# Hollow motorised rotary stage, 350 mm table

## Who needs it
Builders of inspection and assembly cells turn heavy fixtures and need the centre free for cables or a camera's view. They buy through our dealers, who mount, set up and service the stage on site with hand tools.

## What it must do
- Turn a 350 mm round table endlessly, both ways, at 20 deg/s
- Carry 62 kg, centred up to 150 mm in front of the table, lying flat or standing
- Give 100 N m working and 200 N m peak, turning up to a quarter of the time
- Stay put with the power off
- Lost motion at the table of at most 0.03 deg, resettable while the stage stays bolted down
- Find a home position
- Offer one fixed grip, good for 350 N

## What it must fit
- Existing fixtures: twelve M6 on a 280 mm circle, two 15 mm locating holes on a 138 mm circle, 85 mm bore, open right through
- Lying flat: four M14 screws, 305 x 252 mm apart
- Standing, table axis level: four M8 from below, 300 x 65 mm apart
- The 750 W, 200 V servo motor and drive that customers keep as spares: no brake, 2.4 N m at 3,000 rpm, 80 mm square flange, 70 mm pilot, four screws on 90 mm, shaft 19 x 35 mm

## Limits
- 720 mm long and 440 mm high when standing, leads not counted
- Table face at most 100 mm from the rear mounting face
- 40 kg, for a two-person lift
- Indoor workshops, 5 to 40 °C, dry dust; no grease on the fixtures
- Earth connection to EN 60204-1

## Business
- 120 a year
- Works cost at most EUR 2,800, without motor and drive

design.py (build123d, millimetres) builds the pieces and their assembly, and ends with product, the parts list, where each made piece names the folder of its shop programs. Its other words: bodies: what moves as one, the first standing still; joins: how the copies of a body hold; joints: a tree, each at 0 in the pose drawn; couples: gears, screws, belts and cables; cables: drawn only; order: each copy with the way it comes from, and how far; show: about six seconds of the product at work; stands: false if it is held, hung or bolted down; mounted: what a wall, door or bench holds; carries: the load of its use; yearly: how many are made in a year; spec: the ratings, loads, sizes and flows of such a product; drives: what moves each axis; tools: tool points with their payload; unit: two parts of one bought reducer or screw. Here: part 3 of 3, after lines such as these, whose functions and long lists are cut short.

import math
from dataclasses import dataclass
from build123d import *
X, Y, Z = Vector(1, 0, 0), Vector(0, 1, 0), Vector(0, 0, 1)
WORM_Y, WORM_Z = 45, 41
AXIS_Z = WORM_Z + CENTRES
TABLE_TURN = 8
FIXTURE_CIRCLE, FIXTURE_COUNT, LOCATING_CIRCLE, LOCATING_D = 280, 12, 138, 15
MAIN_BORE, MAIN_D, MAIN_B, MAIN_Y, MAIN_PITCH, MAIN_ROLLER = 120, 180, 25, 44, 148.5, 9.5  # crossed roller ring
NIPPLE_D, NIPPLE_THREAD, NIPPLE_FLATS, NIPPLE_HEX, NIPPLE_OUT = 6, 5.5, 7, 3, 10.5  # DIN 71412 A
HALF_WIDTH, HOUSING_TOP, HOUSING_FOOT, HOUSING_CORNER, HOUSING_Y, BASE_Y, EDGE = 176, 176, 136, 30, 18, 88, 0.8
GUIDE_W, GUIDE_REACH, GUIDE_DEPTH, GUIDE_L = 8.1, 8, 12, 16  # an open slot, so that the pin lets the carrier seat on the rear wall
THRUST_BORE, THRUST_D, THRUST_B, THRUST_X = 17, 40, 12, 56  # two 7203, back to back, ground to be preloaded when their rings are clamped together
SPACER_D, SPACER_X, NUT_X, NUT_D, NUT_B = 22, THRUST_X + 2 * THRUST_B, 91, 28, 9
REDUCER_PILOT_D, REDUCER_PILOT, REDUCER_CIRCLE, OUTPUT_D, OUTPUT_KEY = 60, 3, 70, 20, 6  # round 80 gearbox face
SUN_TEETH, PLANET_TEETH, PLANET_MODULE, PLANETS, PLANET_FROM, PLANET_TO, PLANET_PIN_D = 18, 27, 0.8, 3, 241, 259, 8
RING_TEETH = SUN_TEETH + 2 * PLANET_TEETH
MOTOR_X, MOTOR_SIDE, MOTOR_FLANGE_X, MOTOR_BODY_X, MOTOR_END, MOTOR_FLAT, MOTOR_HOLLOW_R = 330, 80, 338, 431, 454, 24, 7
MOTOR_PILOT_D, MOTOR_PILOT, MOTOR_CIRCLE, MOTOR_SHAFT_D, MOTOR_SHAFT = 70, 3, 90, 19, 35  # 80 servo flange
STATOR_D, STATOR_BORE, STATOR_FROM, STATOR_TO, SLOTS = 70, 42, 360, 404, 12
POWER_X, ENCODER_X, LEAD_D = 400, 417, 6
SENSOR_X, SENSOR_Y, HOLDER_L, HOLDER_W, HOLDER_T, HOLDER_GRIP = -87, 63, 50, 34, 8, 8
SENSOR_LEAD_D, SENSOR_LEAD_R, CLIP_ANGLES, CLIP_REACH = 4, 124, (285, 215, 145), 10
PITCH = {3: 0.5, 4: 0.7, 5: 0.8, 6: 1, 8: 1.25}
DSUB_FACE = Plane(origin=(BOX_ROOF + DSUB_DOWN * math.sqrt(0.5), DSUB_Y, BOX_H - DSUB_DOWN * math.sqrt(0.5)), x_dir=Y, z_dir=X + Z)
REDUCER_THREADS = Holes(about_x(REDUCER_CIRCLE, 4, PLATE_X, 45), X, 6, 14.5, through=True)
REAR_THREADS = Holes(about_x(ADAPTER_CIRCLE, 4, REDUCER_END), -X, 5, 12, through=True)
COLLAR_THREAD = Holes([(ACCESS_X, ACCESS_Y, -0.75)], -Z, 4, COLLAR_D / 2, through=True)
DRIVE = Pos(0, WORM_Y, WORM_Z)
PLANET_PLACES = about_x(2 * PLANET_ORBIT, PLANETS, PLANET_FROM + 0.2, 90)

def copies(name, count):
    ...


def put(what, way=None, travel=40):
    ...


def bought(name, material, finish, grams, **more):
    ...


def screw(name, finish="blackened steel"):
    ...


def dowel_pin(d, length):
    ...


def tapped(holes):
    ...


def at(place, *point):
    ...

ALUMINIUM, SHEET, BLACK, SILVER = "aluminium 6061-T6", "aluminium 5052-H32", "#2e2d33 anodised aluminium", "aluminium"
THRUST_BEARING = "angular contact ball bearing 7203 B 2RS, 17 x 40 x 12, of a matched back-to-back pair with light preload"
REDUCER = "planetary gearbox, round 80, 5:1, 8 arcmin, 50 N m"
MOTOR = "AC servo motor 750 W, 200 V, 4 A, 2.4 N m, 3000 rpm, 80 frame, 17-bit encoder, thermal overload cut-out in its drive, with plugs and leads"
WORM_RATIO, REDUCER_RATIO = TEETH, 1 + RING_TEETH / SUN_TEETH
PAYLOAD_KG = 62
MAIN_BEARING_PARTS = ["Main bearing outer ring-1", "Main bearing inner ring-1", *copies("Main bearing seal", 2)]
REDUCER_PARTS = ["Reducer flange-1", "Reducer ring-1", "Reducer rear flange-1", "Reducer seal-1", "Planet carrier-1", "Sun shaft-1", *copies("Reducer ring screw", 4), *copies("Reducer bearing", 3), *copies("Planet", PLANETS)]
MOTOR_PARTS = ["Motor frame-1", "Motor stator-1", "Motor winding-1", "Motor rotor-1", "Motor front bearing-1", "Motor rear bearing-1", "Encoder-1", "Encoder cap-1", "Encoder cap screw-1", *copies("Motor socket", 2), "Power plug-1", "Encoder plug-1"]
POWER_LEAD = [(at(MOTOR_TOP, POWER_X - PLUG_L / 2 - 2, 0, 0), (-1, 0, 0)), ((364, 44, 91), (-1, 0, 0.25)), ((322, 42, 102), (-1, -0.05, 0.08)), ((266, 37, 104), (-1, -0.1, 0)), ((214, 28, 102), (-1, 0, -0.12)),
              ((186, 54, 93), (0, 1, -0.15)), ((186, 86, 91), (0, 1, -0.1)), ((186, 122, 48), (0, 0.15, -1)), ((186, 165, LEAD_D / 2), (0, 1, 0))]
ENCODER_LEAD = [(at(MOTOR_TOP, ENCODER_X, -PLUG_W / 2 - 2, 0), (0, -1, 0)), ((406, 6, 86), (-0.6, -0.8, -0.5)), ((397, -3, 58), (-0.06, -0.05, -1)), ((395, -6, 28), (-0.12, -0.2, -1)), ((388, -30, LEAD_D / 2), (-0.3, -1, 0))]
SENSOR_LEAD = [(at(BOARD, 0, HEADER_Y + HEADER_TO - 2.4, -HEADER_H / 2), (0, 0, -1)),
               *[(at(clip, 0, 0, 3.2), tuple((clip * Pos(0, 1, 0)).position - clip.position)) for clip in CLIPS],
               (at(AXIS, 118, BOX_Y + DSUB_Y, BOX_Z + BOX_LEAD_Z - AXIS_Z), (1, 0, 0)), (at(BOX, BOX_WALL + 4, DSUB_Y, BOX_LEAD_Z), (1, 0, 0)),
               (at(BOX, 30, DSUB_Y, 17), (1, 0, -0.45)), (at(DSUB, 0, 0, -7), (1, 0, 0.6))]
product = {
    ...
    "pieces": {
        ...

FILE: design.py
        "Table felt": bought("felt sealing strip 6 x 5, soft wool felt of 0.18 g/cm3 (SAE F-10), oiled, cut to length", "felt", "grey felt", 11),
        "Thrust bearing outer ring": bought(THRUST_BEARING, "bearing steel", "ground steel", 44),
        "Thrust bearing inner ring": bought(THRUST_BEARING, "bearing steel", "ground steel", 21),
        "Floating bearing outer ring": {"bought": "BEARING 6202"},
        "Floating bearing inner ring": {"bought": "BEARING 6202"},
        "Circlip": bought("shaft circlip DIN 471 15 x 1, groove 14.3 x 1.1", "spring steel", "blackened spring steel", 0.7, flexible=True),
        "Lock nut": bought("bearing lock nut KMK 3, M17x1, self-locking", "steel", "bright steel", 24, threads=[{"male": False, "d": THRUST_BORE, "pitch": 1, "from": [0, 0, 0], "to": [0, 0, NUT_B]}]),
        "Worm seal": bought("rotary shaft seal 22 x 35 x 7, type A, nbr", "rubber", "black rubber", 9),
        "Worm key": bought("parallel key DIN6885 A 5 x 5 x 12, steel C45", "steel C45", "bright steel", 2.1),
        "Worm hub": bought("cross-slide (Oldham) coupling 40 x 50: clamp hub, bore 14 with keyway", "aluminium", SILVER, 58),
        "Reducer hub": bought("cross-slide (Oldham) coupling 40 x 50: clamp hub, bore 20 with keyway", "aluminium", SILVER, 49),
        "Coupling disc": bought("cross-slide (Oldham) coupling 40 x 50: elastic disc, 9 N m, 3 mm offset", "TPU", "black plastic", 16),
        "Home magnet": {"bought": "MAGNET 4x3"},
        "Reducer flange": bought(REDUCER, "aluminium", SILVER, 230, threads=tapped(REDUCER_THREADS)),
        "Reducer ring": bought(REDUCER, "steel", "#6c7b86 paint", 830),
        "Reducer rear flange": bought(REDUCER, "aluminium", SILVER, 170, threads=tapped(REAR_THREADS)),
        "Reducer ring screw": bought(REDUCER, "steel", "blackened steel", 1),
        "Reducer bearing": bought(REDUCER, "bearing steel", "ground steel", 80),
        "Reducer seal": bought(REDUCER, "rubber", "black rubber", 9),
        "Planet carrier": bought(REDUCER, "steel", "bright steel", 520),
        "Planet": bought(REDUCER, "steel", "bright steel", 40),
        "Sun shaft": bought(REDUCER, "steel", "bright steel", 240, threads=tapped(COLLAR_THREAD)),
        "Motor frame": bought(MOTOR, "aluminium", "#b4b5b8 paint", 720),
        "Motor stator": bought(MOTOR, "electrical steel", "steel", 590),
        "Motor winding": bought(MOTOR, "copper", "copper", 330),
        "Motor rotor": bought(MOTOR, "steel", "bright steel", 680),
        "Motor front bearing": bought(MOTOR, "bearing steel", "ground steel", 105),
        "Motor rear bearing": bought(MOTOR, "bearing steel", "ground steel", 45),
        "Encoder": bought(MOTOR, "FR4", "green plastic", 15),
        "Encoder cap": bought(MOTOR, "PBT-GF30", "black plastic", 48),
        "Encoder cap screw": bought(MOTOR, "steel", "zinc steel", 0.4),
        "Motor socket": bought(MOTOR, "PBT-GF30", "black plastic", 3),
        "Power plug": bought(MOTOR, "PBT-GF30", "#3a3a40 plastic", 8),
        "Encoder plug": bought(MOTOR, "PBT-GF30", "#3a3a40 plastic", 8),
        "Sensor header": bought("JST PH header, 3 pins, side entry, 2 A", "PA6", "white plastic", 0.2),
        "Sensor plug": bought("JST PH plug, 3 poles, keyed, 2 A", "PA6", "white plastic", 0.2),
        "Signal socket": bought("D-sub 9 panel connector, solder cups, 3 A", "steel", "nickel", 6),
        "Jack screw": bought("D-sub jack screw M3 x 5", "brass", "nickel", 1, threads=[{"male": True, "d": 3, "pitch": 0.5, "from": [0, 0, 0], "to": [0, 0, -5]}]),
        "Signal plug": bought("D-sub 9 cable plug with 45 degree hood and locking screws, 3 A", "ABS", "black plastic", 18),
        "Lead bush": bought("rubber cable grommet sleeve for 4 mm cable, 6 mm hole", "rubber", "black rubber", 0.3),
        "Cable clip": bought("nylon P-clip 4 mm, 10 wide, M4, black", "pa6", "black plastic", 0.55, flexible=True),
        "Table dowel": dowel_pin(6, 24), "Rim dowel": dowel_pin(6, 16), "Bar dowel": dowel_pin(6, 20), "Plate dowel": dowel_pin(6, 20), "Guide pin": dowel_pin(8, GUIDE_L),
        "Table screw": screw("ISO4762 M6x25"), "Wheel screw": screw("ISO4762 M6x12"), "Rim screw": screw("ISO4762 M6x16"),
        "Inner ring screw": screw("ISO4762 M5x16"), "Outer ring screw": screw("ISO4762 M5x20"), "Cover screw": screw("ISO10642 M4x10"),
        "Fixture screw": screw("ISO4762 M6x20", "stainless steel"), "Bar screw": screw("ISO4762 M8x80"),
        "Cap screw": screw("ISO4762 M4x16"), "End cap screw": screw("ISO4762 M4x12"),
        "Lock screw": bought("hex flange bolt M6 x 16, class 8.8, zinc plated, DIN 6921", "steel, class 8.8", "zinc steel", 8.2,
                             threads=[{"male": True, "d": 6, "pitch": PITCH[6], "from": [0, 0, -2], "to": [0, 0, -16]}]),
        "Pull screw": screw("ISO4017 M6x20", "zinc steel"), "Push screw": screw("ISO4017 M6x12", "zinc steel"),
        "Grease screw": screw("ISO4762 M6x30", "stainless steel"), "Grease screw washer": screw("ISO7089 M6", "stainless steel"), "Grease screw nut": screw("ISO4032 M6", "stainless steel"),
        "Plate screw": screw("ISO4762 M5x20"), "Reducer screw": screw("ISO4762 M6x30"), "Adapter screw": screw("ISO4762 M5x20"), "Motor screw": screw("ISO4762 M5x20"),
        "Collar screw": screw("ISO4762 M4x12"), "Access plug": screw("ISO4026 M8x8", "stainless steel"), "Handle screw": screw("ISO4762 M6x25"), "Pointer screw": screw("ISO7380 M3x8", "stainless steel"),
        "Holder screw": screw("ISO4762 M4x12"), "Board screw": screw("TAPPING 2.9x9.5", "zinc steel"), "Clip screw": screw("ISO7380 M4x8"),
        "Box screw": screw("ISO4762 M3x10"), "Lid screw": screw("ISO7380 M3x6"),
    },
    "bodies": {
        "frame": ["Housing-1"],
        "table": ["Table-1", "Spindle-1", "Wheel centre-1", "Wheel rim-1", "Inner clamp ring-1", "Main bearing inner ring-1", "Home magnet-1", "Table felt-1", *copies("Table screw", 8), *copies("Wheel screw", 4),
                  *copies("Rim screw", 8), *copies("Table dowel", 2), *copies("Rim dowel", 2), *copies("Inner ring screw", 8), *copies("Fixture screw", 2)],
        # The coupling's disc slides on both tenons once the worm is set off the reducer's axis; the two shafts stand as one body
        "worm": ["Worm-1", *copies("Thrust bearing inner ring", 2), "Floating bearing inner ring-1", "Circlip-1", "Worm spacer-1", "Lock nut-1", "Worm key-1", "Worm hub-1", "Coupling disc-1", "Reducer hub-1", "Planet carrier-1"],
        "rotor": ["Motor rotor-1", "Sun shaft-1", "Collar screw-1"],
        **{f"planet {k + 1}": [name] for k, name in enumerate(copies("Planet", PLANETS))},
    },
    "joins": [
        *[[pin, "Spindle-1", "press"] for pin in copies("Table dowel", 2)],
        *[[pin, "Wheel rim-1", "press"] for pin in copies("Rim dowel", 2)],
        *[[pin, "Worm bar-1", "press"] for pin in [*copies("Bar dowel", 2), *copies("Plate dowel", 2), "Guide pin-1"]],
        ["Wheel centre-1", "Wheel rim-1", "press"],
        ["Home magnet-1", "Wheel rim-1", "glue"],
        ["Table felt-1", "Table-1", "glue"],
        ["Grease pipe-1", "Housing-1", "glue"],
        ["Floating bearing inner ring-1", "Worm-1", "press"],
        ["Worm seal-1", "Bearing cap-1", "press"],
        ["Worm hub-1", "Worm-1", "clamp"],
        ["Reducer hub-1", "Planet carrier-1", "clamp"],
        ["Sun shaft-1", "Motor rotor-1", "clamp"],
        ["Sensor header-1", "Sensor board-1", "solder"],
        ["Lead bush-1", "Connector box-1", "press"],
        ["Sensor plug-1", "Sensor header-1", "press"],  # held by its friction catch, and pulled by hand
        ["Signal plug-1", "Signal socket-1", "press"],  # pushed on by hand, and held by its two screws in the jack screws
    ],
    # The carrier slides 0.5 either way on its guide pin while the mesh is set; it is locked in use, and stands as part of the frame
    "joints": [
        {"name": "table", "type": "hinge", "on": "frame", "moves": "table", "at": [0, MAIN_Y + MAIN_B / 2, AXIS_Z], "axis": [0, 1, 0]},
        {"name": "worm", "type": "hinge", "on": "frame", "moves": "worm", "at": at(DRIVE, THRUST_X + THRUST_B, 0, 0), "axis": [1, 0, 0]},
        {"name": "rotor", "type": "hinge", "on": "frame", "moves": "rotor", "at": at(DRIVE, STATOR_FROM, 0, 0), "axis": [1, 0, 0]},
        *[{"name": f"planet {k + 1}", "type": "hinge", "on": "worm", "moves": f"planet {k + 1}", "at": [x, WORM_Y + y, WORM_Z + z], "axis": [1, 0, 0]} for k, (x, y, z) in enumerate(PLANET_PLACES)],
    ],
    "couples": [
        {"follows": "worm", "drive": "table", "ratio": WORM_RATIO, "between": ["Worm-1", "Wheel rim-1"]},
        {"follows": "rotor", "drive": "worm", "ratio": REDUCER_RATIO, "between": ["Sun shaft-1", "Planet carrier-1"], "unit": True},  # by way of the planets
        *[{"follows": f"planet {k + 1}", "drive": "rotor", "ratio": -RING_TEETH / PLANET_TEETH / REDUCER_RATIO, "between": [name, "Sun shaft-1"], "unit": True} for k, name in enumerate(copies("Planet", PLANETS))],
    ],
    # The drive limits the motor to 1.1 N m, which starts the table's 200 N m peak and the felt's 7 N m against a friction of 0.17 in the mesh.
    # That is 5.5 N m at the 9 N m coupling; a stalled table shears the teeth's roots with 45 MPa, where they bear 92 (DIN 3996).
    # The worm locks itself, so there is no brake.
    "drives": [{"joint": "table", "by": ["Motor stator-1", "Motor rotor-1"], "rated": 100, "peak": 200, "speed": 20, "brake": False}],
    "tools": [{"on": "Table-1", "at": [0, 0, AXIS_Z], "payload_kg": PAYLOAD_KG}],
    # The servo drive stands in its own cabinet, with the stop button, which ramps the motor down and then cuts it by safe torque off.
    # 200 V three-phase from the drive, behind its 10 A breaker; 4 A, 12 A peak: motor winding and the frame's earth, by the power lead (4 x 0.75 mm2) and its keyed plug.
    # 5 V from the drive, 0.15 A: encoder, by the shielded encoder lead and its keyed plug, to the drive's feedback input.
    # 24 V from the drive, fused there at 0.1 A: Hall switch on the sensor board, by the sensor lead (3 x 0.14 mm2) and the D-sub, to the drive's home input.
    # The anodised body has an earth point of its own, the M5 thread in the worm bar's face.
    # The earth strap and the cable from the D-sub plug belong to the cabinet, and are left out with it
    "cables": [{"d": d, "finish": finish, "through": [["frame", list(point), list(way)] for point, way in lead]}
               for d, finish, lead in ((LEAD_D, "black rubber", POWER_LEAD), (LEAD_D, "black rubber", ENCODER_LEAD), (SENSOR_LEAD_D, "grey plastic", SENSOR_LEAD))],
    # Screws on turning pieces, the mesh screws and the access plug go in with medium thread locker.
    # Before the lock screws are tightened the mesh is closed by the push screws, and the pull screws are drawn up against them.
    # The centre is dropped into the rim while that is warm; the grease pipe goes in with retaining compound, which seals it in both walls.
    "order": [
        put("Housing-1"),
        put("Grease pipe-1", -X, 90), put("Grease nipple-1", -X, 15),
        put(MAIN_BEARING_PARTS, Y, 50),
        put("Outer clamp ring-1", Y), put(copies("Outer ring screw", 12), Y),
        {"group": "sensor", "steps": [
            {"group": "board", "steps": [put("Sensor board-1"), put("Sensor header-1", Y, 10)]},
            put("Sensor holder-1"), put("@board", -Y, 20), put(copies("Board screw", 2), -Y, 20)]},
        put("@sensor", Z, 80), put(copies("Holder screw", 2), Z),
        put("Sensor plug-1", -Z, 10),
        put(copies("Cable clip", 3), -Y, 65), put(copies("Clip screw", 3), -Y, 70),
        {"group": "table", "steps": [
            put("Spindle-1"), put(copies("Table dowel", 2), Y, 80),
            {"group": "wheel", "steps": [put("Wheel rim-1"), put(copies("Rim dowel", 2), -Y), put("Wheel centre-1", -Y), put(copies("Rim screw", 8), -Y), put("Home magnet-1", Y, 10)]},
            put("@wheel", Y, 70), put(copies("Wheel screw", 4), Y, 70),
            {"group": "top", "steps": [put("Table-1"), put("Table felt-1", Y, 15)]},
            put("@top", -Y), put(copies("Table screw", 8), Y, 85)]},
        put("@table", -Y, 80),
        put("Inner clamp ring-1", Y), put(copies("Inner ring screw", 8), Y),
        put("Rear cover-1", Y, 20), put(copies("Cover screw", 8), Y, 20),
        {"group": "bar", "steps": [
            put("Worm bar-1"), put("Guide pin-1", Z, 85), put(copies("Bar dowel", 2), Z), put(copies("Plate dowel", 2), X),
            {"group": "carrier", "steps": [
                put("Worm carrier-1"),
                {"group": "worm", "steps": [
                    put("Worm-1"), put(["Floating bearing outer ring-1", "Floating bearing inner ring-1"], -X, 20), put("Circlip-1", -X, 10),
                    *[put([f"Thrust bearing outer ring-{k}", f"Thrust bearing inner ring-{k}"], X, 90) for k in (1, 2)],
                    put("Worm spacer-1", X, 65)]},
                put("@worm", X, 165),
                {"group": "cap", "steps": [put("Bearing cap-1"), put("Worm seal-1", X, 15)]},
                put("@cap", X, 65), put(copies("Cap screw", 4), X, 70), put("Lock nut-1", X, 55),
                put("End cap-1", -X, 15), put(copies("End cap screw", 4), -X, 20),
                put("Worm key-1", Z, 15), put("Worm hub-1", X, 25), put("Coupling disc-1", X, 25)]},
            put("@carrier", Z, 80), put(copies("Pull screw", 2), -Z), put(copies("Push screw", 2), -Z, 20)]},
        put("@bar", -Z), put(copies("Bar screw", 4), -Z, 100), put(copies("Lock screw", 4), Y),
        put("Grease screw washer-1", -Y, 10), put("Grease screw nut-1", -Y, 15), put("Grease screw-1", -Y),
        {"group": "reducer", "steps": [put(REDUCER_PARTS), put("Collar screw-1", Z, 30), put("Reducer plate-1", -X, 50), put(copies("Reducer screw", 4), -X, 60), put("Reducer hub-1", -X, 25)]},
        put("@reducer", X), put(copies("Plate screw", 4), X, 135),
        put("Motor adapter-1", X), put(copies("Adapter screw", 4), X, 45),
        put(MOTOR_PARTS, X, 45), put(copies("Motor screw", 4), X, 140), put("Access plug-1", Z, 20),
        put("Handle-1", X, 20), put(copies("Handle screw", 2), X, 50),
        put("Pointer-1", Z, 15), put(copies("Pointer screw", 2), Z, 15),
        put("Connector box-1", Y, 45), {"put": copies("Box screw", 2)[:1], "path": [[13, 0, 0], [0, 35, 0]]}, {"put": copies("Box screw", 2)[1:], "path": [[13, 0, 0], [0, 35, 0]]},
        {"put": ["Lead bush-1"], "path": [[14, 0, 0], [0, 25, 0]]},
        put("Signal socket-1", DSUB_FACE.z_dir, 15), put(copies("Jack screw", 2), DSUB_FACE.z_dir, 15),
        put("Box lid-1", Y, 10), put(copies("Lid screw", 3), Y, 15),
        put("Signal plug-1", DSUB_FACE.z_dir, 12),
        put(copies("Fixture screw", 2), -Y, 20),
    ],
    "show": [{"move": {"table": 90}, "seconds": 1.5}, {"move": {"table": 180}, "seconds": 1.5}, {"move": {"table": -TABLE_TURN}, "seconds": 3}],
    "carries": [{"on": ["Table-1"], "newtons": round(9.81 * PAYLOAD_KG)}],
    # Empty, it stands on its bar up to a slope of 12 degrees. For work it is bolted down by that bar, or laid flat and bolted through the housing's corners.
    "stands": False,
    "mounted": ["Worm bar-1"],
    "spec": {
        "grams": 32000,
        "size": [NIPPLE_OUT + HALF_WIDTH + MOTOR_END, None, AXIS_Z + HOUSING_TOP + HOLDER_T],
        "volts": 200, "watts": 750,
        "mates": [["Table-1", f"PCD {FIXTURE_CIRCLE}"], ["Motor adapter-1", f"PCD {MOTOR_CIRCLE}"], ["Reducer plate-1", f"PCD {REDUCER_CIRCLE}"]],
        "loads": [{"joint": "table", "newton_metres": 100}, {"on": "Table-1", "newtons": round(9.81 * PAYLOAD_KG), "way": [0, 1, 0]}, {"on": "Handle-1", "newtons": 350, "way": [1, 0, 0]}],
    },
}
